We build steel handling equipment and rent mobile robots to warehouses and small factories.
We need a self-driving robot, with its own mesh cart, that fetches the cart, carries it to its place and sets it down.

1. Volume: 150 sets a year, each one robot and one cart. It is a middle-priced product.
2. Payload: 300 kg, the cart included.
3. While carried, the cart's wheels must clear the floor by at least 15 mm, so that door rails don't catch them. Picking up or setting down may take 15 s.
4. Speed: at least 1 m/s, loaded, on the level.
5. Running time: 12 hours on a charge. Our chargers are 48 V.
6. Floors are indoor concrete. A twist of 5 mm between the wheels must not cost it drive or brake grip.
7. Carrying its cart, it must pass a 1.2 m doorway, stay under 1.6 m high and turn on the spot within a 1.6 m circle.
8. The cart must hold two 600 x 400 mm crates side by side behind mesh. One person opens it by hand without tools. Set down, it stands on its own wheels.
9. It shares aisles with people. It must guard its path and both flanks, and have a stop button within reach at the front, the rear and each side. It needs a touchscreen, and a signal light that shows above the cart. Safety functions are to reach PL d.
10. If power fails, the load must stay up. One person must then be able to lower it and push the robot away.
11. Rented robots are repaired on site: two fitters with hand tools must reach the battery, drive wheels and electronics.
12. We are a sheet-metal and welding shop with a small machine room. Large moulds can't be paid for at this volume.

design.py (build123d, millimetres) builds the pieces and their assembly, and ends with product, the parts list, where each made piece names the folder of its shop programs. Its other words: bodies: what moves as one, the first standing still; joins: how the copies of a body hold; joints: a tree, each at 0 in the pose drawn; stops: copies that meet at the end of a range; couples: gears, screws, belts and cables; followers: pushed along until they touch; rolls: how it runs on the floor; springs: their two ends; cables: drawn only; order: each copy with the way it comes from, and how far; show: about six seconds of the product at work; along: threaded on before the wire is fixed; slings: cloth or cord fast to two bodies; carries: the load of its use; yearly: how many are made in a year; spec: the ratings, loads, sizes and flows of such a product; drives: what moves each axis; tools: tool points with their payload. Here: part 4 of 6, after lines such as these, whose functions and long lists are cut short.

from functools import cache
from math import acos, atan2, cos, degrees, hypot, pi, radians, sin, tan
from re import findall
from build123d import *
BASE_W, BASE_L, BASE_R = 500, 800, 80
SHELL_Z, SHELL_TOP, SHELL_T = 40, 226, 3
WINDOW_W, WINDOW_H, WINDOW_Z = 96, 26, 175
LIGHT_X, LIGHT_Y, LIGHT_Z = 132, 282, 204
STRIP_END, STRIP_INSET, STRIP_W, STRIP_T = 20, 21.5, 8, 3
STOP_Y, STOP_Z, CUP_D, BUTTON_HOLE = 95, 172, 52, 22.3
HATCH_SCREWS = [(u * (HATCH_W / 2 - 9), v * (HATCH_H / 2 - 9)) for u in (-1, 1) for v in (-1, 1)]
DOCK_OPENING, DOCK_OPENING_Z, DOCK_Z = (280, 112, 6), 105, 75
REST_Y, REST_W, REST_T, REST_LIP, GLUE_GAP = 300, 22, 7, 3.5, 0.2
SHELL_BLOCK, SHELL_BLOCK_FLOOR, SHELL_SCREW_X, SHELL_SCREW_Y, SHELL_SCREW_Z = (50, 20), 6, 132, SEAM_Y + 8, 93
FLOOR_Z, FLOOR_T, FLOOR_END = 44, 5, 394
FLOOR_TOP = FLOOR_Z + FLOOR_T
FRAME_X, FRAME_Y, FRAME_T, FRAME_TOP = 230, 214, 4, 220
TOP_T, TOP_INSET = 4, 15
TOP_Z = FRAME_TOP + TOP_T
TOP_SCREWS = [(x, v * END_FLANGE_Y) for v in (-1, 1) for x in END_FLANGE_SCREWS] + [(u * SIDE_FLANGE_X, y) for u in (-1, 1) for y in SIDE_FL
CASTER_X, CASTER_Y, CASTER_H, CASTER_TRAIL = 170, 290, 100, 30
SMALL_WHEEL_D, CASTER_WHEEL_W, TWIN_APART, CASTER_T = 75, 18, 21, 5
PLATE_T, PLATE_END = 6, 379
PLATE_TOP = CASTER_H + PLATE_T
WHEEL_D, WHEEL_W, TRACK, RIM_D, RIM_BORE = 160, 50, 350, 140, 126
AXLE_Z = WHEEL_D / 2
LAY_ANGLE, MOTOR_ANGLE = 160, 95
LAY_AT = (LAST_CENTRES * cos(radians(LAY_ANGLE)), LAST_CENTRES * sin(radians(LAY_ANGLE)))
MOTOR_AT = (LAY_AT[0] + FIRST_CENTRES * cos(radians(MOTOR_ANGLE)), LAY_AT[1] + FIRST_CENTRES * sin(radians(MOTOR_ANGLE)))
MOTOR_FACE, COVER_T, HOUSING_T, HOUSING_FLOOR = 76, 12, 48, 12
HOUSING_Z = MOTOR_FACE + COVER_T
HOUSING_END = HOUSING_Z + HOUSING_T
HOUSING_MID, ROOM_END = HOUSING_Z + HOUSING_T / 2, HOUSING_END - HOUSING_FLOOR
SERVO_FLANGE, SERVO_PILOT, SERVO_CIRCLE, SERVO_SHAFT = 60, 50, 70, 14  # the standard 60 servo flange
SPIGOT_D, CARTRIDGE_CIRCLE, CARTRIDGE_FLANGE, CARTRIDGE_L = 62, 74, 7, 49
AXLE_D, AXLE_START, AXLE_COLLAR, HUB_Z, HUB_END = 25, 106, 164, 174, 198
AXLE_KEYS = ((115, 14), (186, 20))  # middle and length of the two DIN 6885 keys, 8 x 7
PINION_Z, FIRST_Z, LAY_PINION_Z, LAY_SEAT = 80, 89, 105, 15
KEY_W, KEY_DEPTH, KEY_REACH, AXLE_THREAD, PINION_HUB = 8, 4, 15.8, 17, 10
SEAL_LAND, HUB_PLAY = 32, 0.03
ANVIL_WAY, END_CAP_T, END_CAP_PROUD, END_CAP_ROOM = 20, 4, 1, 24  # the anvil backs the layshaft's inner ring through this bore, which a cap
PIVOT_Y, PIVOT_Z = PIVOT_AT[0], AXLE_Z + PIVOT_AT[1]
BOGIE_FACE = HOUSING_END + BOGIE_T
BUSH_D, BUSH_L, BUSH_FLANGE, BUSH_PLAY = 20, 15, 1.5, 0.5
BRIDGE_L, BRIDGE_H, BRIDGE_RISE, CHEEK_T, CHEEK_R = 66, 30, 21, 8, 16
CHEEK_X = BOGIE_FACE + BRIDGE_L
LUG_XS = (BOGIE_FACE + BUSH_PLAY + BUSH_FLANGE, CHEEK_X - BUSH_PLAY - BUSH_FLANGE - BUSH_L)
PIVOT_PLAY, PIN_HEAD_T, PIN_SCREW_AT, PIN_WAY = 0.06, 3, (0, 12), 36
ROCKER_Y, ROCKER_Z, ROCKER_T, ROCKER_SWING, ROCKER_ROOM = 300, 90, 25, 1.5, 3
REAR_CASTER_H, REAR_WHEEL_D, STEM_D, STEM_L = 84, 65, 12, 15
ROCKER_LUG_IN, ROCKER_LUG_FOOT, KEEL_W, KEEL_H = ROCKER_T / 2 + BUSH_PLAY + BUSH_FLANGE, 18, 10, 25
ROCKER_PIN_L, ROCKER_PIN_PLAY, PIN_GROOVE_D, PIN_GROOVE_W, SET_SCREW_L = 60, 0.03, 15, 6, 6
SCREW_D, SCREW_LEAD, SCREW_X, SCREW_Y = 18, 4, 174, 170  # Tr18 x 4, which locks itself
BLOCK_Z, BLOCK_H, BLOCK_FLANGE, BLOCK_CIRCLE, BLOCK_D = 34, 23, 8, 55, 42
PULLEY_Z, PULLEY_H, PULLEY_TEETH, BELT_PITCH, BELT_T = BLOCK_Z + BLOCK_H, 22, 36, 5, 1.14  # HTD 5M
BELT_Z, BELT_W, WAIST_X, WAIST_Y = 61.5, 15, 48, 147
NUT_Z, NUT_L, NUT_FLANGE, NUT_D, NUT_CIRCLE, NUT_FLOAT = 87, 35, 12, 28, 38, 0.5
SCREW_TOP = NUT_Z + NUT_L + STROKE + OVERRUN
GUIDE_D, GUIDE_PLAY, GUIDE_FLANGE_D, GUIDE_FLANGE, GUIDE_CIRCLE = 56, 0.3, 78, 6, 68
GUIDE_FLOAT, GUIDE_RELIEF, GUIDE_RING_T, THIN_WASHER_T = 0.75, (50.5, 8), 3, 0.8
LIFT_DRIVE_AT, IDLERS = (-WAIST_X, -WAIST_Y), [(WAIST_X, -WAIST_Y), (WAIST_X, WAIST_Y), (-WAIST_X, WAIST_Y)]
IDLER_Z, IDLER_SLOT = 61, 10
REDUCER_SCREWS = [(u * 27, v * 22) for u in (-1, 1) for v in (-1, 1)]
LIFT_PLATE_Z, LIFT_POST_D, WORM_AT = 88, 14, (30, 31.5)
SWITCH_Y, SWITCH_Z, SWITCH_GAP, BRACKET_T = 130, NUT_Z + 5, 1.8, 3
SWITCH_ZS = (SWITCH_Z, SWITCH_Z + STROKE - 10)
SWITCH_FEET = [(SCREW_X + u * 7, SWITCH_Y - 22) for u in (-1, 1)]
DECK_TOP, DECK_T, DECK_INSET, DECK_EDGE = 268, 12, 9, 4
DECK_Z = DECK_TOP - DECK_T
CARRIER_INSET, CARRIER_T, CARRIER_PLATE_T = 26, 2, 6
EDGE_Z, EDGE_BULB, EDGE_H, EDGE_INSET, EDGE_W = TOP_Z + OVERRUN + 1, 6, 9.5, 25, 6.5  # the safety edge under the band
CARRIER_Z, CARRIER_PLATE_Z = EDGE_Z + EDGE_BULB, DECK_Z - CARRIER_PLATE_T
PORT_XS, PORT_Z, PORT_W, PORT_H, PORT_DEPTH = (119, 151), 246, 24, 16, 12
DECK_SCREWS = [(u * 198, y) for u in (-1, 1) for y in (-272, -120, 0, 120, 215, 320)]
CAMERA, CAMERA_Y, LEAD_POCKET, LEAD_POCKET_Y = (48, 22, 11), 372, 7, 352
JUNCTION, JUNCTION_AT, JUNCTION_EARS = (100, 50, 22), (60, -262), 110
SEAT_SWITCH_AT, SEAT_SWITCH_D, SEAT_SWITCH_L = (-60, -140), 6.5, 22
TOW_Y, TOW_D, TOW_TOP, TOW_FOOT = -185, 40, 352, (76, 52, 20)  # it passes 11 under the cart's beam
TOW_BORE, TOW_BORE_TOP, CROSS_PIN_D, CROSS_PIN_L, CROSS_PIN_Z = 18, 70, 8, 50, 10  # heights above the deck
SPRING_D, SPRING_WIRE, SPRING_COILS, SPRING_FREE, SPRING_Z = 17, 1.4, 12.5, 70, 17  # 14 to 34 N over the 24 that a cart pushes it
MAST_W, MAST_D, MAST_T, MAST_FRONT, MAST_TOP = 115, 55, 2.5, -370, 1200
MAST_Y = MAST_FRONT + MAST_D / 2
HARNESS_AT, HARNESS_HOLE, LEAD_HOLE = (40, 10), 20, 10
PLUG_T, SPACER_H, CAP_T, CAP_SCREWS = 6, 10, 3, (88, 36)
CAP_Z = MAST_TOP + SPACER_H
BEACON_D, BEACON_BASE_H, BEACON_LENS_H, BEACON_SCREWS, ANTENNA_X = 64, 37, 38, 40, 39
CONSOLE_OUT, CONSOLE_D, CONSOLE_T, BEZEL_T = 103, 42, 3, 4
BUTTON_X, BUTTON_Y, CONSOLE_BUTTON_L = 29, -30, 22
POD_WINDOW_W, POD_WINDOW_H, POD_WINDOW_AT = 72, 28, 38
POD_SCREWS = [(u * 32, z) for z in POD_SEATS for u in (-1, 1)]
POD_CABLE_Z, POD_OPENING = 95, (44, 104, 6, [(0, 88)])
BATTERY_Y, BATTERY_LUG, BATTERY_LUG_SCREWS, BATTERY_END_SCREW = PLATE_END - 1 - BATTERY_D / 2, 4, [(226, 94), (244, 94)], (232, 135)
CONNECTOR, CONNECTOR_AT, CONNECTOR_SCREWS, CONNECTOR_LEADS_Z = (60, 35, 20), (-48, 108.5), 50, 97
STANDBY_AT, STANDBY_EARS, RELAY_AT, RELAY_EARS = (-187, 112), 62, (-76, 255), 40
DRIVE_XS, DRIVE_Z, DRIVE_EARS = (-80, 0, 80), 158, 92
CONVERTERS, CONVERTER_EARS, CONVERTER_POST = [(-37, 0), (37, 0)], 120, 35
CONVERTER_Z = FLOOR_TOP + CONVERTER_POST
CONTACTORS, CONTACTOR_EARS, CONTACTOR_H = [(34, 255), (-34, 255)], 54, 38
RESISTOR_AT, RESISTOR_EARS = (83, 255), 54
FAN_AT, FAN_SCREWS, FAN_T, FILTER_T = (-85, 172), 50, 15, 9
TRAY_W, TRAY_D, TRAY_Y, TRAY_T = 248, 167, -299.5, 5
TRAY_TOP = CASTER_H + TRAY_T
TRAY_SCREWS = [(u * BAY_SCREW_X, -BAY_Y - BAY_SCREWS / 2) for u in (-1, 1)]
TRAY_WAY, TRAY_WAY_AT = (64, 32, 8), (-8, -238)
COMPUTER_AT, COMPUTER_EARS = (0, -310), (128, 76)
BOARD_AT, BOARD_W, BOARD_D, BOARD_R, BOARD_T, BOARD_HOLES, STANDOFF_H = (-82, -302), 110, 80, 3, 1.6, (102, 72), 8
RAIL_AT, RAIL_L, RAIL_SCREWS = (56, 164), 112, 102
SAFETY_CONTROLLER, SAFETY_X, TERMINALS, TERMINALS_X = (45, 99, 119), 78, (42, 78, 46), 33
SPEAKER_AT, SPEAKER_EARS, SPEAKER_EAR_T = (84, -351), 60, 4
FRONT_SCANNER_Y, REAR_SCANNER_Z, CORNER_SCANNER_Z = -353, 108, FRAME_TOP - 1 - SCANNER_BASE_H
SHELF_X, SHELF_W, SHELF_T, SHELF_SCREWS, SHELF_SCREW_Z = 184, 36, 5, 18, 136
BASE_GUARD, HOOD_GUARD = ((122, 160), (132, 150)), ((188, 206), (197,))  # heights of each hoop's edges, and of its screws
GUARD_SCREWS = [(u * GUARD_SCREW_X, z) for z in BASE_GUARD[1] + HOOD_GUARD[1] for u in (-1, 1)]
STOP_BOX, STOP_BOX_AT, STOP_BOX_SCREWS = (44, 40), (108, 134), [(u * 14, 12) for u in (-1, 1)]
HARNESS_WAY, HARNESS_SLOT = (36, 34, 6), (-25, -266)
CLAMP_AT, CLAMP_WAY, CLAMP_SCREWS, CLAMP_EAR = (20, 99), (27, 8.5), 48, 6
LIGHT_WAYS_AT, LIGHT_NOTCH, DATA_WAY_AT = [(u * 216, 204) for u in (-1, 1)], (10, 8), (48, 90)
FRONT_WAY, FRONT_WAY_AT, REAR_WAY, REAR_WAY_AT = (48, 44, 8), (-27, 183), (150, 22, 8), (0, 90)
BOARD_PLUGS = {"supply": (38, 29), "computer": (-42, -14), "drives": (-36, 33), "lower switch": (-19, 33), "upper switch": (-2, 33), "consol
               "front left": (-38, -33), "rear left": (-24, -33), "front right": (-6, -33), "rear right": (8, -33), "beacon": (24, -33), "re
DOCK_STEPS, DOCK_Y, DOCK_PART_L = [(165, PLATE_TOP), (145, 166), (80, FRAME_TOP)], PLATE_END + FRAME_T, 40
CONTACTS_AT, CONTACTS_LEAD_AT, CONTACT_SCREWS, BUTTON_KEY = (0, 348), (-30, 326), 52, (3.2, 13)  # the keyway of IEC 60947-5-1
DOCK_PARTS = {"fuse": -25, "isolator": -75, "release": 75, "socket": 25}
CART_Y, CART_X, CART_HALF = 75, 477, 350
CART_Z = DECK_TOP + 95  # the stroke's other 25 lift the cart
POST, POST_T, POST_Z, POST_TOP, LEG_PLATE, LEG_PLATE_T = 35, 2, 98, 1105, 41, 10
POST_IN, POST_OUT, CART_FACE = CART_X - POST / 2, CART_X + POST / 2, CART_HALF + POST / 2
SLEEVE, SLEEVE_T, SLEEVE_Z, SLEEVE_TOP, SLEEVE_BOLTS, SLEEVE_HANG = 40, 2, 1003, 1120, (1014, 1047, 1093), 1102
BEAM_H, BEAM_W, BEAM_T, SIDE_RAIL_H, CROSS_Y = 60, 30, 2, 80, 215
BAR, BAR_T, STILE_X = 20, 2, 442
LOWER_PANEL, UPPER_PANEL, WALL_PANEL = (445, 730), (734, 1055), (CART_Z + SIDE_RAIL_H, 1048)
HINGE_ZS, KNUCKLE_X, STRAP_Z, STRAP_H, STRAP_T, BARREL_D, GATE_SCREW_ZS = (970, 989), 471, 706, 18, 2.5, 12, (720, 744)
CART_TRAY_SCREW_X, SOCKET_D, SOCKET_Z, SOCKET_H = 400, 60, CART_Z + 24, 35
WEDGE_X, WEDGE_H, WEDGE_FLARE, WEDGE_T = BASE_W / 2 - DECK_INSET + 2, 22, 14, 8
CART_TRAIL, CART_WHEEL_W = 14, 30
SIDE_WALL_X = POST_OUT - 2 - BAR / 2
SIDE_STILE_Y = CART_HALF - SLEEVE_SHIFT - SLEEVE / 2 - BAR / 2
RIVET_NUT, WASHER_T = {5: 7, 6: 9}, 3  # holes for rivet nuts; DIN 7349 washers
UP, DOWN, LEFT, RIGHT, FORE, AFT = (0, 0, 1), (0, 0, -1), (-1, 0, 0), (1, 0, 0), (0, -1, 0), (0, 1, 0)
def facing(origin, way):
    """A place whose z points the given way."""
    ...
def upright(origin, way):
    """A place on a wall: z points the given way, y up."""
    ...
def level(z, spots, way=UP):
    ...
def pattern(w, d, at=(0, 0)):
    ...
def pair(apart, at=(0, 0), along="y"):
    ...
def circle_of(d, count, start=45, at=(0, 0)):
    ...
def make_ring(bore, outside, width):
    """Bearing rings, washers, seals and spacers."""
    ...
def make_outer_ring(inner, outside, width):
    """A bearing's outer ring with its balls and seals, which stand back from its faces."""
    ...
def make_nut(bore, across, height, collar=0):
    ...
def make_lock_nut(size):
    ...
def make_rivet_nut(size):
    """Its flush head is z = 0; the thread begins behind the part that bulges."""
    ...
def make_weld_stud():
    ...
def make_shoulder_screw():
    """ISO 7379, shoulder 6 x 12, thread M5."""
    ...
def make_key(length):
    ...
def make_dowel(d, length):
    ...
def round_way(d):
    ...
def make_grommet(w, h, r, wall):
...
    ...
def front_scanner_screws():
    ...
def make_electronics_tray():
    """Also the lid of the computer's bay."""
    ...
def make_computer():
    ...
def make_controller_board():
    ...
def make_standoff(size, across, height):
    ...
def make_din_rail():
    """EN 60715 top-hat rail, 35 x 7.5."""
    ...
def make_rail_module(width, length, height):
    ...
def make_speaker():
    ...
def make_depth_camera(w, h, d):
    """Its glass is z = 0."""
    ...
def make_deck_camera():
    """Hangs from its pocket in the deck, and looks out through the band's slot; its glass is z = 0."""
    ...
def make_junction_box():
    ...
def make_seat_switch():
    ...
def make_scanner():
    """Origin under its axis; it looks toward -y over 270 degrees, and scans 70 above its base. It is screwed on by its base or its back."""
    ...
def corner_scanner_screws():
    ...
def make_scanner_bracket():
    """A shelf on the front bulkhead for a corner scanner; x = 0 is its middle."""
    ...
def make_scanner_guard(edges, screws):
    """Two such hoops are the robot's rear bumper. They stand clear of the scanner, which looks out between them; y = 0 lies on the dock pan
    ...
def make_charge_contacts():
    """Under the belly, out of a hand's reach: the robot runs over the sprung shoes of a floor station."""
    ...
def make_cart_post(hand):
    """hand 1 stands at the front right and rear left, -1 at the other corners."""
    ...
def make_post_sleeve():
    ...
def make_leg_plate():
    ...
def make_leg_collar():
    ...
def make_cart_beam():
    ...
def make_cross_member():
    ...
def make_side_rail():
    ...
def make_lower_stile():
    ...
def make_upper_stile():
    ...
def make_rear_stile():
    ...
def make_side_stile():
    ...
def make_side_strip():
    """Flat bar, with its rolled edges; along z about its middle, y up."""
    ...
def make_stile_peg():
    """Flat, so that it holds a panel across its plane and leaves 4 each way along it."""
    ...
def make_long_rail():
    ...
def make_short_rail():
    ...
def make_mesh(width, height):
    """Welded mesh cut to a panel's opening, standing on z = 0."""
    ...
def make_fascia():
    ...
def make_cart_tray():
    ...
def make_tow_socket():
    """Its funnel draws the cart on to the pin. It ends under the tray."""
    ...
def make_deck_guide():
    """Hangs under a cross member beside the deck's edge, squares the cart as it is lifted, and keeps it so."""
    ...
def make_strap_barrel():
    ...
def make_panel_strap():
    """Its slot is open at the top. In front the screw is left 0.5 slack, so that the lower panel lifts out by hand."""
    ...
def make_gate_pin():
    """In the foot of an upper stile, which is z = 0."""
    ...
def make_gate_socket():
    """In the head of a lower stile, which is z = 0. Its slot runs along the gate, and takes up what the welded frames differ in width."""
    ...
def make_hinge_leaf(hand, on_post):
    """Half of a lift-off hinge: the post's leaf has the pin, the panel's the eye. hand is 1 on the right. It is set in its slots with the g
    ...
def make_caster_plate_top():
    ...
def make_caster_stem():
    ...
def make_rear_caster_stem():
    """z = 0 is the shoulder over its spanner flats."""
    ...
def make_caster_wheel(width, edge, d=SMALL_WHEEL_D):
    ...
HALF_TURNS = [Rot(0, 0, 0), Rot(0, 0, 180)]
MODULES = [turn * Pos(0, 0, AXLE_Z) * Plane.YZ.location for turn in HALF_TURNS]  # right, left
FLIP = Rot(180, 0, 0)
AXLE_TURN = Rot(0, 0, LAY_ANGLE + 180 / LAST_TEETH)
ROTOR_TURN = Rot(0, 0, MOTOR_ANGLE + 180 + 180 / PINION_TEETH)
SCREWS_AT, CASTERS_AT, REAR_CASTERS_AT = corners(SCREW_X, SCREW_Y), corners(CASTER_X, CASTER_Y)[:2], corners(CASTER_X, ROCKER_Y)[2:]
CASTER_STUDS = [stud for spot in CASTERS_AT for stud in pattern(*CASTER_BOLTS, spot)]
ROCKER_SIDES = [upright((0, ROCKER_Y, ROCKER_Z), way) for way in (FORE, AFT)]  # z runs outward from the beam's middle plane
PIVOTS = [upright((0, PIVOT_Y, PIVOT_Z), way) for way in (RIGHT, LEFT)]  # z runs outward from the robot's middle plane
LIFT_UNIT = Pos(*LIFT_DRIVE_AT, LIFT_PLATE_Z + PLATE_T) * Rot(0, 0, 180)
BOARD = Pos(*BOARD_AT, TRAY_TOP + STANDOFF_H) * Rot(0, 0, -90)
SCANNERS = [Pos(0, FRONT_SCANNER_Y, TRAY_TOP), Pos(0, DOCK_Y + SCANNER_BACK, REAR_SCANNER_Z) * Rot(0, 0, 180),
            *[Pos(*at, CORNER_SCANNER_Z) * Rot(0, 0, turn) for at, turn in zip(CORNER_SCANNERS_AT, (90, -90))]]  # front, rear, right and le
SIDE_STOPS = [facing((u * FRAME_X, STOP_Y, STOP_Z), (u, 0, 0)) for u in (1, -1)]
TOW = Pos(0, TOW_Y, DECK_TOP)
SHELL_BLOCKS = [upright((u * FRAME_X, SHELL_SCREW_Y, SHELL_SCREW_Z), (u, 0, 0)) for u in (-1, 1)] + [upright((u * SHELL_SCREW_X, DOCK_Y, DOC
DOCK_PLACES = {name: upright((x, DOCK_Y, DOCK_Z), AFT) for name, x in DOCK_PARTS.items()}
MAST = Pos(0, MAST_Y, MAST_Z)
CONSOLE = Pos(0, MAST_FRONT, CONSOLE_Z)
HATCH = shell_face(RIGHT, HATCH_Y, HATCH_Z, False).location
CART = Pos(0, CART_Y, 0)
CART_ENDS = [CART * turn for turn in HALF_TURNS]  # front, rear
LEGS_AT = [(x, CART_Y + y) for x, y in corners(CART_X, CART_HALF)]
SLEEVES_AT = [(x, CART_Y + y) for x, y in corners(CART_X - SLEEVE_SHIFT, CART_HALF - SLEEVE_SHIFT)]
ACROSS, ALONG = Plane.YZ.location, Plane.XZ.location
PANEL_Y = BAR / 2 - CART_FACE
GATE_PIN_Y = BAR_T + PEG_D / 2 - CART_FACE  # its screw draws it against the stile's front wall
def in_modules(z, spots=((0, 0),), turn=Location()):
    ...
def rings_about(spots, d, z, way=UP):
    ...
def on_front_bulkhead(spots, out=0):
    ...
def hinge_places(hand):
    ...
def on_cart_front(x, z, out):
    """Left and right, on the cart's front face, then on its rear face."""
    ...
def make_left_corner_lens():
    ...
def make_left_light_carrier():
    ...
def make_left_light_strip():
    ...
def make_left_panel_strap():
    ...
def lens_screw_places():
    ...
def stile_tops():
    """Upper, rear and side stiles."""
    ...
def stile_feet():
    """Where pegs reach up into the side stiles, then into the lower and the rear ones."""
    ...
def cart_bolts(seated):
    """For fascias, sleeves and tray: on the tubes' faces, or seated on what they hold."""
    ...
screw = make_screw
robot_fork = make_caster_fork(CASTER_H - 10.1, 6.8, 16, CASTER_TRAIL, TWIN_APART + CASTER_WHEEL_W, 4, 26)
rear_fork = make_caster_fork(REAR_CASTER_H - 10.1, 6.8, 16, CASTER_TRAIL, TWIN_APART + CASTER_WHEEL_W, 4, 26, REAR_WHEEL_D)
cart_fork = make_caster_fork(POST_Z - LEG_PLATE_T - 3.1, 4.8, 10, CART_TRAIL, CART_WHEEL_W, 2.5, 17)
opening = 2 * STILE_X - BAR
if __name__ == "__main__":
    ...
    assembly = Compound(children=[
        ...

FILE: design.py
        *[Pos(u * (x + BUSH_L / 2) - BUSH_L / 2, PIVOT_Y, PIVOT_Z) * ACROSS * make_pivot_lug() for u in (1, -1) for x in LUG_XS],  # Pivot lug
        upright((0, FRAME_Y, FLOOR_TOP + KEEL_H / 2), AFT) * make_keel(),  # Keel-1
        *[at * Pos(0, 0, ROCKER_LUG_IN) * make_rocker_lug() for at in ROCKER_SIDES],  # Rocker lug
        Pos(0, 0, FRAME_TOP) * make_top_plate(),  # Top plate-1
        *[at * make_grommet(*round_way(LEAD_HOLE), FRAME_T) for at in on_front_bulkhead(LIGHT_WAYS_AT)],  # Light way grommet
        on_front_bulkhead([DATA_WAY_AT])[0] * make_grommet(*round_way(LEAD_HOLE), FRAME_T),  # Data way grommet-1
        on_front_bulkhead([FRONT_WAY_AT])[0] * make_grommet(*FRONT_WAY, FRAME_T),  # Front way grommet-1
        Plane((REAR_WAY_AT[0], FRAME_Y, REAR_WAY_AT[1]), RIGHT, AFT).location * make_grommet(*REAR_WAY, FRAME_T),  # Rear way grommet-1
        Pos(*HARNESS_SLOT, TOP_Z) * make_grommet(*HARNESS_WAY, TOP_T),  # Harness grommet-1
        Pos(*TRAY_WAY_AT, TRAY_TOP) * make_grommet(*TRAY_WAY, TRAY_T),  # Tray grommet-1
        Pos(*CLAMP_AT, TOP_Z) * make_harness_clamp(),  # Harness clamp-1
        *[at * make_rivet_nut(5) for at in level(TOP_Z, pair(CLAMP_SCREWS, CLAMP_AT))],  # Clamp rivet nut
        *[at * screw("Harness clamp screw") for at in level(TOP_Z + CLAMP_EAR, pair(CLAMP_SCREWS, CLAMP_AT))],  # Harness clamp screw
        *[at * screw("Top plate screw, thread lock") for at in level(TOP_Z, TOP_SCREWS)],  # Top plate screw, thread lock
        *[Pos(x, y, CASTER_H) * make_caster_plate_top() for x, y in CASTERS_AT],  # Caster top
        *[Pos(x, y, 0) * Rot(0, 0, 180) * robot_fork for x, y in CASTERS_AT],  # Caster fork
        *[facing((x + u * TWIN_APART / 2, y - CASTER_TRAIL, SMALL_WHEEL_D / 2), RIGHT) * make_caster_wheel(CASTER_WHEEL_W, 4) for x, y in CASTERS_AT for u in (-1, 1)],  # Caster wheel
        *[at * make_weld_stud() for at in level(CASTER_H, CASTER_STUDS, DOWN)],  # Caster stud
        *[at * make_lock_nut(8) for at in level(CASTER_H - CASTER_T, CASTER_STUDS, DOWN)],  # Caster lock nut

        *[at * make_gear_housing() for at in in_modules(HOUSING_Z)],  # Gear housing
        *[at * make_gear_cover() for at in in_modules(MOTOR_FACE)],  # Gear cover
        *[at * screw("Gear cover screw, thread lock") for at in in_modules(MOTOR_FACE, cover_screws(), FLIP)],  # Gear cover screw, thread lock
        *[at * make_dowel(4, 12) for at in in_modules(HOUSING_Z - 6, cover_dowels())],  # Cover dowel
        *[at * make_bearing_cartridge() for at in in_modules(ROOM_END)],  # Bearing cartridge
        *[at * screw("Cartridge screw, thread lock") for at in in_modules(BOGIE_FACE + CARTRIDGE_FLANGE, cartridge_screws())],  # Cartridge screw, thread lock
        *[module * Pos(0, 0, z) * make_outer_ring(33.6, 52, 15) for module in MODULES for z in (ROOM_END, AXLE_COLLAR - 15)],  # Axle bearing outer ring
        *[module * Pos(0, 0, z) * make_ring(AXLE_D, 33.6, 15) for module in MODULES for z in (ROOM_END, AXLE_COLLAR - 15)],  # Axle bearing inner ring
        *[at * make_ring(SEAL_LAND, 52, 7) for at in in_modules(AXLE_COLLAR + 1.5)],  # Axle seal
        *[at * make_axle() for at in in_modules(AXLE_START, turn=AXLE_TURN)],  # Axle
        *[at * make_axle_spacer() for at in in_modules(ROOM_END + 15)],  # Axle spacer
        *[at * Pos(AXLE_D / 2 - KEY_DEPTH, 0, 0) * make_key(AXLE_KEYS[0][1]) for at in in_modules(AXLE_KEYS[0][0], turn=AXLE_TURN)],  # Gear key
        *[at * Pos(AXLE_D / 2 - KEY_DEPTH, 0, 0) * make_key(AXLE_KEYS[1][1]) for at in in_modules(AXLE_KEYS[1][0], turn=AXLE_TURN)],  # Wheel key
        *[at * make_output_wheel() for at in in_modules(AXLE_START, turn=AXLE_TURN)],  # Output gear
        *[at * make_layshaft() for at in in_modules(HOUSING_Z, [LAY_AT], Rot(0, 0, LAY_ANGLE + 180))],  # Layshaft
        *[at * make_first_wheel() for at in in_modules(FIRST_Z, [LAY_AT], Rot(0, 0, MOTOR_ANGLE))],  # First gear
        *[module * Pos(*LAY_AT, z) * make_outer_ring(17.1, 28, 8) for module in MODULES for z in (HOUSING_Z - 8, ROOM_END)],  # Layshaft bearing outer ring
        *[module * Pos(*LAY_AT, z) * make_ring(12, 17.1, 8) for module in MODULES for z in (HOUSING_Z - 8, ROOM_END)],  # Layshaft bearing inner ring
        *[at * make_end_cap() for at in in_modules(HOUSING_END + END_CAP_PROUD - END_CAP_T, [LAY_AT])],  # Layshaft end cap
        *[at * make_servo(135) for at in in_modules(MOTOR_FACE, [MOTOR_AT])],  # Drive motor
        *[at * make_servo_shaft() for at in in_modules(MOTOR_FACE, [MOTOR_AT], ROTOR_TURN)],  # Drive motor rotor
        *[at * screw("Drive motor screw, thread lock") for at in in_modules(MOTOR_FACE - 7, circle_of(SERVO_CIRCLE, 4, at=MOTOR_AT), FLIP)],  # Drive motor screw, thread lock
        *[at * make_motor_pinion() for at in in_modules(PINION_Z, [MOTOR_AT], ROTOR_TURN)],  # Motor pinion
        *[at * facing((-11.99, 0, 5), LEFT) * screw("Pinion set screw, thread lock") for at in in_modules(PINION_Z, [MOTOR_AT], ROTOR_TURN)],  # Pinion set screw, thread lock
        *[at * make_wheel_hub() for at in in_modules(TRACK / 2, turn=AXLE_TURN)],  # Wheel hub
        *[at * make_wheel_tread() for at in in_modules(TRACK / 2, turn=AXLE_TURN)],  # Wheel tread
        *[at * make_wheel_washer() for at in in_modules(HUB_END)],  # Wheel washer
        *[at * screw("Wheel screw, thread lock") for at in in_modules(HUB_END + 5)],  # Wheel screw, thread lock
        *[Pos(x, 0, AXLE_Z) * ACROSS * make_bogie_beam() for x in (HOUSING_END, -BOGIE_FACE)],  # Bogie beam
        *[Pos(u * (BOGIE_FACE + BRIDGE_L / 2), PIVOT_Y, PIVOT_Z + BRIDGE_RISE + BRIDGE_H / 2) * ALONG * make_bogie_bridge() for u in (1, -1)],  # Bogie bridge
        *[at * Pos(0, 0, CHEEK_X + CHEEK_T / 2) * make_bogie_cheek() for at in PIVOTS],  # Bogie cheek
        *[Pos(u * CASTER_X, -CASTER_Y, CASTER_H) * make_caster_pad() for u in (1, -1)],  # Caster pad
        *[at * Pos(0, 0, z) * turn * make_pivot_bush() for at in PIVOTS for z, turn in ((LUG_XS[0], FLIP), (LUG_XS[1] + BUSH_L, Location()))],  # Pivot bush
        *[at * Pos(0, 0, CHEEK_X + CHEEK_T) * make_pivot_pin() for at in PIVOTS],  # Pivot pin
        *[at * Pos(*PIN_SCREW_AT, CHEEK_X + CHEEK_T + PIN_HEAD_T) * screw("Pivot pin screw, thread lock") for at in PIVOTS],  # Pivot pin screw, thread lock
        *[at * make_stop_bar() for at in on_front_bulkhead(stop_bars())],  # Stop bar
        *[at * screw("Stop bar screw, thread lock") for at in on_front_bulkhead(stop_bar_screws(), PLATE_T)],  # Stop bar screw, thread lock

        ROCKER_SIDES[0] * make_rocker_beam(),  # Rocker beam-1
        *[at * Pos(0, 0, ROCKER_LUG_IN) * FLIP * make_pivot_bush() for at in ROCKER_SIDES],  # Rocker bush
        ROCKER_SIDES[0] * make_rocker_pin(),  # Rocker pin-1
        Pos(0, ROCKER_Y, ROCKER_Z + PIN_GROOVE_D / 2 + SET_SCREW_L) * screw("Rocker set screw, thread lock"),  # Rocker set screw, thread lock-1
        *[at * make_rear_caster_stem() for at in level(REAR_CASTER_H, REAR_CASTERS_AT)],  # Rear caster stem
        *[Pos(x, y, 0) * Rot(0, 0, 180) * rear_fork for x, y in REAR_CASTERS_AT],  # Rear caster fork
        *[facing((x + u * TWIN_APART / 2, y - CASTER_TRAIL, REAR_WHEEL_D / 2), RIGHT) * make_caster_wheel(CASTER_WHEEL_W, 4, REAR_WHEEL_D) for x, y in REAR_CASTERS_AT for u in (-1, 1)],  # Rear caster wheel

        *[at * make_screw_block() for at in level(BLOCK_Z, SCREWS_AT)],  # Screw bearing block
        *[at * screw("Block screw, thread lock") for at in rings_about(SCREWS_AT, BLOCK_CIRCLE, FLOOR_Z, DOWN)],  # Block screw, thread lock
        *[Pos(x, y, z) * make_outer_ring(19, 32, 10) for x, y in SCREWS_AT for z in (BLOCK_Z, PULLEY_Z - 10)],  # Screw bearing outer ring
        *[Pos(x, y, z) * make_ring(12, 19, 10) for x, y in SCREWS_AT for z in (BLOCK_Z, PULLEY_Z - 10)],  # Screw bearing inner ring
        *[at * make_lead_screw() for at in level(0, SCREWS_AT)],  # Lead screw
        *[at * make_nut(12, 18, 6) for at in level(BLOCK_Z - 6, SCREWS_AT)],  # Screw locknut
        *[at * make_pulley(12, 4) for at in level(PULLEY_Z, SCREWS_AT)],  # Screw pulley
        *[at * make_lead_nut() for at in level(NUT_Z, SCREWS_AT)],  # Lead nut
        *[at * make_shoulder_screw() for at in rings_about(SCREWS_AT, NUT_CIRCLE, NUT_Z, DOWN)],  # Nut shoulder screw, thread lock
        *[at * make_push_tube() for at in level(NUT_Z + NUT_FLANGE, SCREWS_AT)],  # Push tube
        *[at * make_stop_disc() for at in level(SCREW_TOP, SCREWS_AT) + level(PULLEY_Z, [LIFT_DRIVE_AT], DOWN)],  # Stop disc
        *[at * screw("Stop disc screw, thread lock") for at in level(SCREW_TOP + 4, SCREWS_AT) + level(PULLEY_Z - 4, [LIFT_DRIVE_AT], DOWN)],  # Stop disc screw, thread lock
        Pos(0, 0, BELT_Z) * make_belt(),  # Lift belt-1
        *[at * make_idler_stud() for at in level(FLOOR_TOP, IDLERS)],  # Idler stud
        *[at * make_idler_pulley() for at in level(PULLEY_Z, IDLERS)],  # Idler pulley
        *[at * make_ring(10, 15.1, 16) for at in level(IDLER_Z, IDLERS)],  # Idler inner rings
        *[at * make_ring(6.4, 17, WASHER_T) for at in level(IDLER_Z + 16, IDLERS) + level(FLOOR_Z - WASHER_T, IDLERS)],  # Washer
        *[at * make_lock_nut(6) for at in level(FLOOR_Z - WASHER_T, IDLERS, DOWN)],  # Idler lock nut
        *[at * screw("Idler screw") for at in level(IDLER_Z + 16 + WASHER_T, IDLERS)],  # Idler screw
        *[at * make_lift_post() for at in level(FLOOR_TOP, lift_posts())],  # Lift post
        *[at * screw("Post foot screw") for at in level(FLOOR_Z, lift_posts(), DOWN)],  # Post foot screw
        *[at * screw("Post top screw") for at in level(LIFT_PLATE_Z + PLATE_T, lift_posts())],  # Post top screw
        LIFT_UNIT * Pos(0, 0, -PLATE_T) * make_lift_plate(),  # Lift motor plate-1
        LIFT_UNIT * make_lift_reducer(),  # Lift reducer-1
        LIFT_UNIT * make_reducer_shaft(),  # Lift reducer shaft-1
        *[LIFT_UNIT * at * screw("Reducer screw") for at in level(-PLATE_T, REDUCER_SCREWS, DOWN)],  # Reducer screw
        LIFT_UNIT * worm_face() * make_servo(110),  # Lift motor-1
        LIFT_UNIT * worm_face() * make_servo_shaft(),  # Lift motor rotor-1
        LIFT_UNIT * worm_face() * make_reducer_worm(),  # Lift reducer worm-1
        *[LIFT_UNIT * worm_face() * at * screw("Lift motor screw") for at in level(-7, circle_of(SERVO_CIRCLE, 4), DOWN)],  # Lift motor screw
        Pos(*LIFT_DRIVE_AT, PULLEY_Z) * Rot(0, 0, 180) * make_pulley(SERVO_SHAFT, 5),  # Drive pulley-1
        *[at * make_guide_bush() for at in level(FRAME_TOP, SCREWS_AT)],  # Guide bush
        *[at * make_guide_ring() for at in level(FRAME_TOP - GUIDE_FLANGE - GUIDE_RING_T, SCREWS_AT)],  # Guide bush ring
        *[at * make_ring(4.3, 9, THIN_WASHER_T) for at in rings_about(SCREWS_AT, GUIDE_CIRCLE, TOP_Z)],  # Guide bush washer
        *[at * screw("Guide bush screw, thread lock") for at in rings_about(SCREWS_AT, GUIDE_CIRCLE, TOP_Z + THIN_WASHER_T)],  # Guide bush screw, thread lock
        Pos(SCREW_X, SWITCH_Y, FLOOR_TOP) * Rot(0, 0, 90) * make_switch_bracket(),  # Switch bracket-1
        *[at * screw("Switch bracket screw, thread lock") for at in level(FLOOR_TOP + BRACKET_T, SWITCH_FEET)],  # Switch bracket screw, thread lock
        *[facing((SCREW_X, SWITCH_Y, z), AFT) * make_inductive_switch() for z in SWITCH_ZS],  # Lift end switch
        *[facing((SCREW_X, SWITCH_Y, z), AFT) * make_nut(8, 13, 4) for z in SWITCH_ZS],  # Switch nut

        Pos(0, 0, CARRIER_PLATE_Z) * make_carrier_plate(),  # Carrier plate-1
        Pos(0, 0, CARRIER_Z) * make_carrier_band(),  # Carrier band-1
        Pos(0, 0, EDGE_Z) * make_safety_edge(),  # Safety edge-1
        Pos(0, 0, TOP_Z) * make_bellows(),  # Bellows-1
        *[upright((x, CARRIER_INSET - BASE_L / 2, PORT_Z), FORE) * make_service_port() for x in PORT_XS],  # Service port
        *[at * screw("Push tube screw") for at in rings_about(SCREWS_AT, NUT_CIRCLE, DECK_Z)],  # Push tube screw
        Pos(0, 0, DECK_Z) * make_deck(),  # Deck-1
        *[at * screw("Deck screw") for at in level(DECK_TOP, DECK_SCREWS)],  # Deck screw
        *[upright((0, v * CAMERA_Y, DECK_Z + LEAD_POCKET), (0, v, 0)) * make_deck_camera() for v in (-1, 1)],  # Deck depth camera
        Pos(*SEAT_SWITCH_AT, DECK_TOP - 0.3) * make_seat_switch(),  # Cart seated switch-1
        Pos(*JUNCTION_AT, DECK_Z) * FLIP * make_junction_box(),  # Junction box-1
        *[at * screw("Junction box screw") for at in level(DECK_Z - 3, pair(JUNCTION_EARS, JUNCTION_AT, "x"), DOWN)],  # Junction box screw

        TOW * make_tow_foot(),  # Tow pin foot-1
        TOW * make_tow_pin(),  # Tow pin-1
        TOW * facing((0, -CROSS_PIN_L / 2, CROSS_PIN_Z), AFT) * make_dowel(CROSS_PIN_D, CROSS_PIN_L),  # Cross pin-1
        TOW * Pos(0, 0, SPRING_Z - WASHER_T) * make_ring(6.4, 17, WASHER_T),  # Spring seat washer-1
        TOW * Pos(0, 0, SPRING_Z) * make_tow_spring(),  # Tow pin spring-1
        *[at * screw("Tow foot screw") for at in level(DECK_Z, tow_foot_screws(), DOWN)],  # Tow foot screw
        *[at * screw("Foot screw") for at in level(DECK_Z, foot_screws(), DOWN)],  # Foot screw
        Pos(0, MAST_Y, DECK_TOP) * make_mast_foot(),  # Mast foot-1
        MAST * make_mast_spigot(),  # Mast spigot-1
        Pos(HARNESS_AT[0], MAST_Y + HARNESS_AT[1], DECK_TOP) * make_harness_bung(),  # Harness bung-1
        MAST * make_mast(),  # Mast-1
        *[MAST * at * screw("Mast screw, thread lock") for at in mast_screws(MAST_W / 2)],  # Mast screw, thread lock
        Pos(0, MAST_Y, MAST_TOP - PLUG_T) * make_mast_plug(),  # Mast plug-1
        *[at * make_ring(4.3, 7, SPACER_H) for at in level(MAST_TOP, pattern(*CAP_SCREWS, (0, MAST_Y)))],  # Spacer
        Pos(0, MAST_Y, CAP_Z) * make_mast_cap(),  # Mast cap-1
        *[at * screw("Cap screw") for at in level(CAP_Z + CAP_T, pattern(*CAP_SCREWS, (0, MAST_Y)))],  # Cap screw
        Pos(0, MAST_Y, CAP_Z + CAP_T) * make_beacon_base(),  # Beacon base-1
        Pos(0, MAST_Y, CAP_Z + CAP_T + BEACON_BASE_H) * make_beacon_lens(),  # Beacon lens-1
        *[at * screw("Beacon screw") for at in level(CAP_Z, pair(BEACON_SCREWS, (0, MAST_Y), "x"), DOWN)],  # Beacon screw
        Pos(ANTENNA_X, MAST_Y, CAP_Z + CAP_T) * make_antenna(),  # Radio antenna-1
        facing((ANTENNA_X, MAST_Y, CAP_Z), DOWN) * make_nut(6, 10, 3),  # Antenna nut-1
        *[CONSOLE * facing((x, 0, z), FORE) * make_rivet_nut(5) for x, z in POD_SCREWS],  # Mast rivet nut
        CONSOLE * facing((0, 0, POD_CABLE_Z), FORE) * make_grommet(*round_way(HARNESS_HOLE), MAST_T),  # Mast grommet-1
        *[at * make_grommet(*round_way(LEAD_HOLE), PLUG_T) for at in level(MAST_TOP, [(0, MAST_Y), (ANTENNA_X, MAST_Y)])],  # Plug grommet
        CONSOLE * make_pod(),  # Console pod-1
        CONSOLE * make_console_back(),  # Console back-1
        *[CONSOLE * at * screw("Lower pod screw") for at in pod_seats()[:2]],  # Lower pod screw
        *[CONSOLE * at * screw("Upper pod screw") for at in pod_seats()[2:]],  # Upper pod screw
        CONSOLE * pod_chin().location * make_window(POD_WINDOW_W, POD_WINDOW_H),  # Pod window-1
        CONSOLE * pod_chin().offset(-CONSOLE_T - 0.05).location * make_depth_camera(84, 26, 16),  # Pod depth camera-1
        CONSOLE * make_console_housing(),  # Console housing-1
        *[CONSOLE * at * screw("Console screw") for at in console_screws()],  # Console screw
        CONSOLE * console_plane().location * make_touchscreen(),  # Touchscreen-1
        CONSOLE * button_seats()[0] * make_button(25, 11, CONSOLE_BUTTON_L),  # Console stop button-1
        CONSOLE * button_seats()[1] * make_button(25, 11, CONSOLE_BUTTON_L),  # Start button-1
        *[at * make_ring(22, 27, 4) for at in [CONSOLE * seat * Pos(0, 0, -CONSOLE_T - 4) for seat in button_seats()] + [stop * Pos(0, 0, -FRAME_T) * FLIP for stop in SIDE_STOPS] + [facing((x, PLATE_END, DOCK_Z), FORE) for x in DOCK_PARTS.values()]],  # Button nut

        Pos(0, 0, 0) * make_front_shell(),  # Front shell-1
        Pos(0, 0, 0) * make_rear_shell(),  # Rear shell-1
        *[Pos(u * FRAME_X, v * REST_Y, PLATE_TOP) * Rot(0, 0, 90 - 90 * u) * make_shell_rest() for v in (-1, 1) for u in (-1, 1)],  # Shell rest
        *[at * make_shell_block(SHELL_SCREW_Z, BASE_W / 2 - FRAME_X) for at in SHELL_BLOCKS[:2]],  # Front shell block
        *[at * make_shell_block(DOCK_Z, BASE_L / 2 - DOCK_Y) for at in SHELL_BLOCKS[2:]],  # Rear shell block
        *[at * Pos(0, 0, SHELL_BLOCK_FLOOR) * screw("Shell screw") for at in SHELL_BLOCKS],  # Shell screw
        upright(shell_face(FORE, 0, WINDOW_Z, True).origin, FORE) * make_scanner_cowl(),  # Scanner cowl-1
        HATCH * make_hatch(),  # Hatch-1
        HATCH * Pos(0, 0, -SHELL_T - 0.05) * make_hatch_frame(),  # Hatch frame-1
        *[HATCH * at * screw("Hatch screw") for at in level(0, HATCH_SCREWS)],  # Hatch screw
        *[turn * make_corner_lens() for turn in HALF_TURNS],  # Corner lens
        *[turn * make_left_corner_lens() for turn in HALF_TURNS],  # Left corner lens
        *[turn * make_light_carrier() for turn in HALF_TURNS],  # Light carrier
        *[turn * make_left_light_carrier() for turn in HALF_TURNS],  # Left light carrier
        *[turn * make_light_strip() for turn in HALF_TURNS],  # Light strip
        *[turn * make_left_light_strip() for turn in HALF_TURNS],  # Left light strip
        *[at * screw("Lens screw") for at in lens_screw_places()],  # Lens screw
        *[at * make_stop_cup() for at in SIDE_STOPS],  # Stop button cup
        *[at * Pos(0, 0, 2) * make_button(34, 12, 40) for at in SIDE_STOPS],  # Emergency stop button
        upright((STOP_BOX_AT[0], DOCK_Y, STOP_BOX_AT[1]), AFT) * make_stop_box(),  # Rear stop button-1

        Pos(0, BATTERY_Y, PLATE_TOP) * make_battery(),  # Battery-1
        *[at * screw("Battery screw, thread lock") for at in [facing((-FRAME_X - BATTERY_LUG, *at), LEFT) for at in BATTERY_LUG_SCREWS] + [facing((FRAME_X, *BATTERY_END_SCREW), RIGHT)]],  # Battery screw, thread lock
        upright((CONNECTOR_AT[0], PLATE_END, CONNECTOR_AT[1]), FORE) * make_battery_connector(),  # Battery connector-1
        *[facing((x, PLATE_END - CONNECTOR[2], z), FORE) * screw("Connector screw") for x, z in connector_screws()],  # Connector screw
        Pos(*STANDBY_AT, FLOOR_TOP) * make_standby_battery(),  # Standby battery-1
        Pos(*RELAY_AT, FLOOR_TOP) * make_charge_relay(),  # Charge relay-1
        *[upright((x, FRAME_Y - FRAME_T, DRIVE_Z), FORE) * make_servo_drive() for x in DRIVE_XS],  # Servo drive
        *[facing((x, FRAME_Y - FRAME_T - 3, z), FORE) * screw("Servo drive screw, thread lock") for at in DRIVE_XS for x, z in pair(DRIVE_EARS, (at, DRIVE_Z))],  # Servo drive screw, thread lock
        *[at * make_standoff(4, 7, CONVERTER_POST) for at in level(FLOOR_TOP, converter_screws())],  # Converter standoff
        Pos(*CONVERTERS[0], CONVERTER_Z) * make_converter(),  # Converter 12 V-1
        Pos(*CONVERTERS[1], CONVERTER_Z) * make_converter(),  # Converter 24 V-1
        *[at * make_contactor() for at in level(FLOOR_TOP, CONTACTORS)],  # Contactor
        Pos(*RESISTOR_AT, FLOOR_TOP) * make_resistor(),  # Precharge resistor-1
        Pos(*COMPUTER_AT, FLOOR_TOP) * make_computer(),  # Navigation computer-1
        *[at * screw("Floor part screw") for at in level(CONVERTER_Z + 3, converter_screws()) + level(FLOOR_TOP + 3, floor_part_screws())],  # Floor part screw
        on_front_bulkhead([FAN_AT])[0] * make_fan(),  # Fan-1
        on_front_bulkhead([FAN_AT], FAN_T)[0] * make_fan_filter(),  # Fan filter-1
        *[at * screw("Fan screw") for at in on_front_bulkhead(pattern(FAN_SCREWS, FAN_SCREWS, FAN_AT), FAN_T + FILTER_T)],  # Fan screw
        on_front_bulkhead([RAIL_AT])[0] * make_din_rail(),  # DIN rail-1
        on_front_bulkhead([(SAFETY_X, RAIL_AT[1])])[0] * make_rail_module(*SAFETY_CONTROLLER),  # Safety controller-1
        on_front_bulkhead([(TERMINALS_X, RAIL_AT[1])])[0] * make_rail_module(*TERMINALS),  # Terminal block-1
        *[at * screw("Rail screw, thread lock") for at in on_front_bulkhead(pair(RAIL_SCREWS, RAIL_AT, "x"), 1)],  # Rail screw, thread lock
        Pos(0, 0, CASTER_H) * make_electronics_tray(),  # Electronics tray-1
        *[at * screw("Tray screw, thread lock") for at in level(TRAY_TOP, TRAY_SCREWS)],  # Tray screw, thread lock
        Pos(*SPEAKER_AT, TRAY_TOP) * make_speaker(),  # Speaker-1
        *[at * screw("Speaker screw") for at in level(TRAY_TOP + SPEAKER_EAR_T, pair(SPEAKER_EARS, SPEAKER_AT, "x"))],  # Speaker screw
        *[at * make_standoff(3, 5.5, STANDOFF_H) for at in level(TRAY_TOP, board_screws())],  # Board standoff
        BOARD * make_controller_board(),  # Controller board-1
        *[at * screw("Board screw") for at in level(TRAY_TOP + STANDOFF_H + BOARD_T, board_screws())],  # Board screw
        *[at * make_scanner() for at in SCANNERS],  # Safety scanner
        *[at * screw("Scanner screw, thread lock") for at in level(CASTER_H, front_scanner_screws(), DOWN) + level(CORNER_SCANNER_Z - SHELF_T, corner_scanner_screws(), DOWN)],  # Scanner screw, thread lock
        *[Pos(u * SHELF_X, 0, 0) * make_scanner_bracket() for u in (1, -1)],  # Scanner bracket
        *[at * screw("Scanner bracket screw, thread lock") for at in on_front_bulkhead(shelf_screws(), SHELF_T)],  # Scanner bracket screw, thread lock
        *[facing((x, PLATE_END, z), FORE) * screw("Dock panel screw, thread lock") for x, z in dock_panel_screws()],  # Dock panel screw, thread lock
        Pos(0, DOCK_Y, 0) * make_scanner_guard(*BASE_GUARD),  # Scanner guard-1
        Pos(0, DOCK_Y, 0) * make_scanner_guard(*HOOD_GUARD),  # Hood guard-1
        *[facing((x, DOCK_Y + FRAME_T, z), AFT) * screw("Guard screw, thread lock") for x, z in GUARD_SCREWS],  # Guard screw, thread lock
        Pos(*CONTACTS_AT, FLOOR_Z) * FLIP * make_charge_contacts(),  # Charge contacts-1
        *[at * screw("Contact screw") for at in level(FLOOR_TOP, pair(CONTACT_SCREWS, CONTACTS_AT, "x"))],  # Contact screw
        DOCK_PLACES["fuse"] * make_button(26, 10, DOCK_PART_L, keyed=True),  # Main fuse-1
        DOCK_PLACES["isolator"] * make_button(28, 14, DOCK_PART_L, keyed=True),  # Battery isolator-1
        DOCK_PLACES["release"] * make_button(28, 12, DOCK_PART_L, keyed=True),  # Brake release switch-1
        DOCK_PLACES["socket"] * make_button(27, 8, DOCK_PART_L, keyed=True),  # Charge socket-1

        *[end * Pos(CART_X, -CART_HALF, POST_Z) * make_cart_post(1) for end in CART_ENDS],  # Cart post
        *[end * Pos(-CART_X, -CART_HALF, POST_Z) * make_cart_post(-1) for end in CART_ENDS],  # Left cart post
        *[at * make_leg_plate() for at in level(POST_Z - LEG_PLATE_T, LEGS_AT)],  # Leg plate
        *[at * make_leg_collar() for at in level(CART_Z - BRACKET_T, LEGS_AT)],  # Leg collar
        *[end * Pos(0, BEAM_W / 2 - CART_FACE, CART_Z + BEAM_H / 2) * ACROSS * make_cart_beam() for end in CART_ENDS],  # Cart beam
        *[CART * Pos(0, k * CROSS_Y, CART_Z + BEAM_H / 2) * ACROSS * make_cross_member() for k in (-1, 0, 1)],  # Cross member
        *[end * Pos(POST_OUT - BEAM_W / 2, 0, CART_Z + SIDE_RAIL_H / 2) * ALONG * make_side_rail() for end in CART_ENDS],  # Side rail
        *[end * Pos(0, TOW_Y - CART_Y, SOCKET_Z) * make_tow_socket() for end in CART_ENDS],  # Tow socket
        *[end * Pos(WEDGE_X, v * CROSS_Y, CART_Z) * ALONG * make_deck_guide() for end in CART_ENDS for v in (-1, 1)],  # Deck guide
        *[Pos(x, y, SLEEVE_Z) * Rot(0, 0, 90 * k - 90) * make_post_sleeve() for k, (x, y) in enumerate(SLEEVES_AT)],  # Post sleeve
        *[end * Pos(SIDE_WALL_X, v * SIDE_STILE_Y, WALL_PANEL[0]) * make_side_stile() for end in CART_ENDS for v in (-1, 1)],  # Side stile
        *[end * Pos(SIDE_WALL_X, 0, WALL_PANEL[1] - BAR / 2) * ALONG * make_short_rail() for end in CART_ENDS],  # Side top rail
        *[end * Pos(SIDE_WALL_X, 0, WALL_PANEL[0] + BRACKET_T / 2) * ALONG * make_side_strip() for end in CART_ENDS],  # Side strip
        *[at * make_stile_peg() for at in stile_feet()],  # Stile peg
        *[end * Pos(SIDE_WALL_X, 0, WALL_PANEL[0] + BRACKET_T) * Rot(0, 0, 90) * make_mesh(2 * SIDE_STILE_Y - BAR, WALL_PANEL[1] - WALL_PANEL[0] - BAR - BRACKET_T) for end in CART_ENDS],  # Side mesh
        *[end * Pos(u * KNUCKLE_X, -CART_FACE - BARREL_D / 2, STRAP_Z + STRAP_H / 2) * make_strap_barrel() for end in CART_ENDS for u in (-1, 1)],  # Strap barrel
        *[end * make_fascia() for end in CART_ENDS],  # Cart fascia
        Pos(0, CART_Y, CART_Z + BEAM_H) * make_cart_tray(),  # Cart tray-1
        *[at * make_rivet_nut(6) for at in cart_bolts(seated=False)],  # Cart rivet nut
        *[at * screw("Cart bolt, thread lock") for at in cart_bolts(seated=True)],  # Cart bolt, thread lock
        *[CART * Pos(u * STILE_X, PANEL_Y, LOWER_PANEL[0]) * make_lower_stile() for u in (-1, 1)],  # Lower stile
        *[CART * Pos(u * STILE_X, PANEL_Y, UPPER_PANEL[0]) * make_upper_stile() for u in (-1, 1)],  # Upper stile
        *[CART_ENDS[1] * Pos(u * STILE_X, PANEL_Y, WALL_PANEL[0]) * make_rear_stile() for u in (-1, 1)],  # Rear stile
        *[CART_ENDS[k] * Pos(0, PANEL_Y, z) * ACROSS * make_long_rail() for k, span in ((0, LOWER_PANEL), (0, UPPER_PANEL), (1, WALL_PANEL)) for z in (span[0] + BAR / 2, span[1] - BAR / 2)],  # Panel rail
        CART * Pos(0, PANEL_Y, LOWER_PANEL[0] + BAR) * make_mesh(opening, LOWER_PANEL[1] - LOWER_PANEL[0] - 2 * BAR),  # Lower mesh-1
        CART * Pos(0, PANEL_Y, UPPER_PANEL[0] + BAR) * make_mesh(opening, UPPER_PANEL[1] - UPPER_PANEL[0] - 2 * BAR),  # Upper mesh-1
        CART_ENDS[1] * Pos(0, PANEL_Y, WALL_PANEL[0] + BAR) * make_mesh(opening, WALL_PANEL[1] - WALL_PANEL[0] - 2 * BAR),  # Rear mesh-1
        *[at * make_rivet_nut(5) for z in (*HINGE_ZS, STRAP_Z) for at in on_cart_front(STILE_X, z, 0)],  # Stile rivet nut
        *[at * make_rivet_nut(5) for z in HINGE_ZS for at in on_cart_front(KNUCKLE_X, z, 0)],  # Post rivet nut
        *[at * make_tube_plug(BAR, BAR_T) for at in stile_tops()],  # Stile plug
        *[at * make_tube_plug(SLEEVE, SLEEVE_T) for at in level(SLEEVE_TOP, SLEEVES_AT)],  # Post plug
        *[CART * Pos(u * STILE_X, GATE_PIN_Y, LOWER_PANEL[1]) * make_gate_socket() for u in (-1, 1)],  # Gate socket
        *[CART * Pos(u * STILE_X, GATE_PIN_Y, UPPER_PANEL[0]) * make_gate_pin() for u in (-1, 1)],  # Gate pin
        *[at * screw("Gate screw, thread lock") for z in GATE_SCREW_ZS for at in on_cart_front(STILE_X, z, 0)[:2]],  # Gate screw, thread lock
        *[at * make_hinge_leaf(1, True) for at in hinge_places(1)],  # Hinge pin leaf
        *[at * make_hinge_leaf(1, False) for at in hinge_places(1)],  # Hinge eye leaf
        *[at * make_hinge_leaf(-1, True) for at in hinge_places(-1)],  # Left hinge pin leaf
        *[at * make_hinge_leaf(-1, False) for at in hinge_places(-1)],  # Left hinge eye leaf
        *[end * Pos(KNUCKLE_X, -CART_FACE - BARREL_D / 2, STRAP_Z) * make_panel_strap() for end in CART_ENDS],  # Panel strap
        *[end * Pos(-KNUCKLE_X, -CART_FACE - BARREL_D / 2, STRAP_Z) * make_left_panel_strap() for end in CART_ENDS],  # Left panel strap
        *[at * screw("Panel screw, thread lock") for x, z in [(x, z) for x in (STILE_X, KNUCKLE_X) for z in HINGE_ZS] + [(STILE_X, STRAP_Z)] for at in on_cart_front(x, z, STRAP_T)],  # Panel screw, thread lock
        *[end * Pos(u * KNUCKLE_X, -CART_FACE - BARREL_D / 2, STRAP_Z + 1.5 * STRAP_H) * screw("Strap pin") for end in CART_ENDS for u in (-1, 1)],  # Strap pin
        *[end * Pos(u * KNUCKLE_X, -CART_FACE - BARREL_D / 2, STRAP_Z - STRAP_H / 2) * FLIP * make_lock_nut(6) for end in CART_ENDS for u in (-1, 1)],  # Strap nut
        *[at * make_caster_stem() for at in level(POST_Z - LEG_PLATE_T, LEGS_AT)],  # Cart caster stem
        *[Pos(x, y, 0) * cart_fork for x, y in LEGS_AT],  # Cart caster fork
        *[facing((x, y + CART_TRAIL, SMALL_WHEEL_D / 2), RIGHT) * make_caster_wheel(CART_WHEEL_W, 8) for x, y in LEGS_AT],  # Cart caster wheel
    ])


# ================================================================ Cables
BEND = 3.5  # bend radius, in cable diameters
RED, DARK, GREY, ORANGE = "red rubber", "black rubber", "grey rubber", "orange rubber"
LOOP_Z, LOOP_FROM, LOOP_TO, TRUNK_PITCH = TOP_Z + 5, CLAMP_AT[0] + 6, JUNCTION_AT[1] + 60, 9
LOOP_SLANT = (10, 14, 0)  # the bow comes in to its plug from the side, and so keeps slack with the deck up


def terminal(at, way, body="frame"):
    return Vector(at), way, body


def battery(x):
    return terminal((CONNECTOR_AT[0] + x, PLATE_END - CONNECTOR[2], CONNECTOR_LEADS_Z), FORE)


def standby_battery():
    return terminal((STANDBY_AT[0] + STANDBY_EARS / 2 - 5, STANDBY_AT[1], FLOOR_TOP + 80), RIGHT)


def relay(way, along=0, z=20):
    return terminal((RELAY_AT[0] + 14 * way[0] + along * abs(way[1]), RELAY_AT[1] + 14 * way[1] + along * abs(way[0]), FLOOR_TOP + z), way)


def side_stop(u, z):
    return terminal((u * (FRAME_X - 38), STOP_Y + 4, STOP_Z + z), (-u, 0, 0))


def dock(part, x=0, z=0):
    return terminal((DOCK_PARTS[part] + x, DOCK_Y - DOCK_PART_L, DOCK_Z + z), FORE)


def stud(k, side, way):
    return terminal((CONTACTORS[k][0] + 10 * side + 4 * way[0], CONTACTORS[k][1] + 4 * way[1], FLOOR_TOP + CONTACTOR_H + 4), way)


def coil(k, z=0):
    return terminal((CONTACTORS[k][0], CONTACTORS[k][1] - 20, FLOOR_TOP + 20 + z), FORE)


def resistor(v):
    return terminal((RESISTOR_AT[0], RESISTOR_AT[1] + v * 14, FLOOR_TOP + 16), UP)


def converter(k, x, way):
    return terminal((CONVERTERS[k][0] + x, CONVERTERS[k][1] + way[1] * (CONVERTER_EARS / 2 - 7), CONVERTER_Z + 18), way)


def drive(k, plug, x):
    return terminal((DRIVE_XS[k] + x, FRAME_Y - FRAME_T - 36, DRIVE_Z + {"supply": -30, "motor": 0, "signals": 30}[plug]), FORE)


def drive_motor(u, x):
    return terminal((u * (MOTOR_FACE - 98 + x), u * (MOTOR_AT[0] + SERVO_FLANGE / 2 + 10), AXLE_Z + MOTOR_AT[1]), (0, u, 0), "right bogie" if u > 0 else "left bogie")


def lift_motor(x):
    return terminal((LIFT_UNIT * worm_face() * Pos(SERVO_FLANGE / 2 + 10, 0, x - 73)).position, UP)


def end_switch(k):
    return terminal((SCREW_X, SWITCH_Y - 16, SWITCH_ZS[k]), FORE)


def board(plug):
    return terminal((BOARD * Pos(*BOARD_PLUGS[plug], BOARD_T)).position, UP)


def computer(x, z):
    return terminal((COMPUTER_AT[0] + x, COMPUTER_AT[1] + 48, FLOOR_TOP + z), AFT)


def safety(x, z):
    """On its upper or lower row of terminals."""
    return terminal((SAFETY_X + x, -FRAME_Y - SAFETY_CONTROLLER[2] + 16, RAIL_AT[1] + z), FORE)


def safety_plug(out, z):
    """In its right side, so far from the bulkhead."""
    return terminal((SAFETY_X + SAFETY_CONTROLLER[0] / 2, -FRAME_Y - out, RAIL_AT[1] + z), RIGHT)


def rail(x, z):
    return terminal((TERMINALS_X + x, -FRAME_Y - TERMINALS[2], RAIL_AT[1] + z), FORE)


def strip(u, v):
    return terminal((u * (BASE_W / 2 - STRIP_INSET - STRIP_W / 2), v * (LIGHT_Y + STRIP_END), FRAME_TOP - STRIP_T / 2), (0, -v, 0))
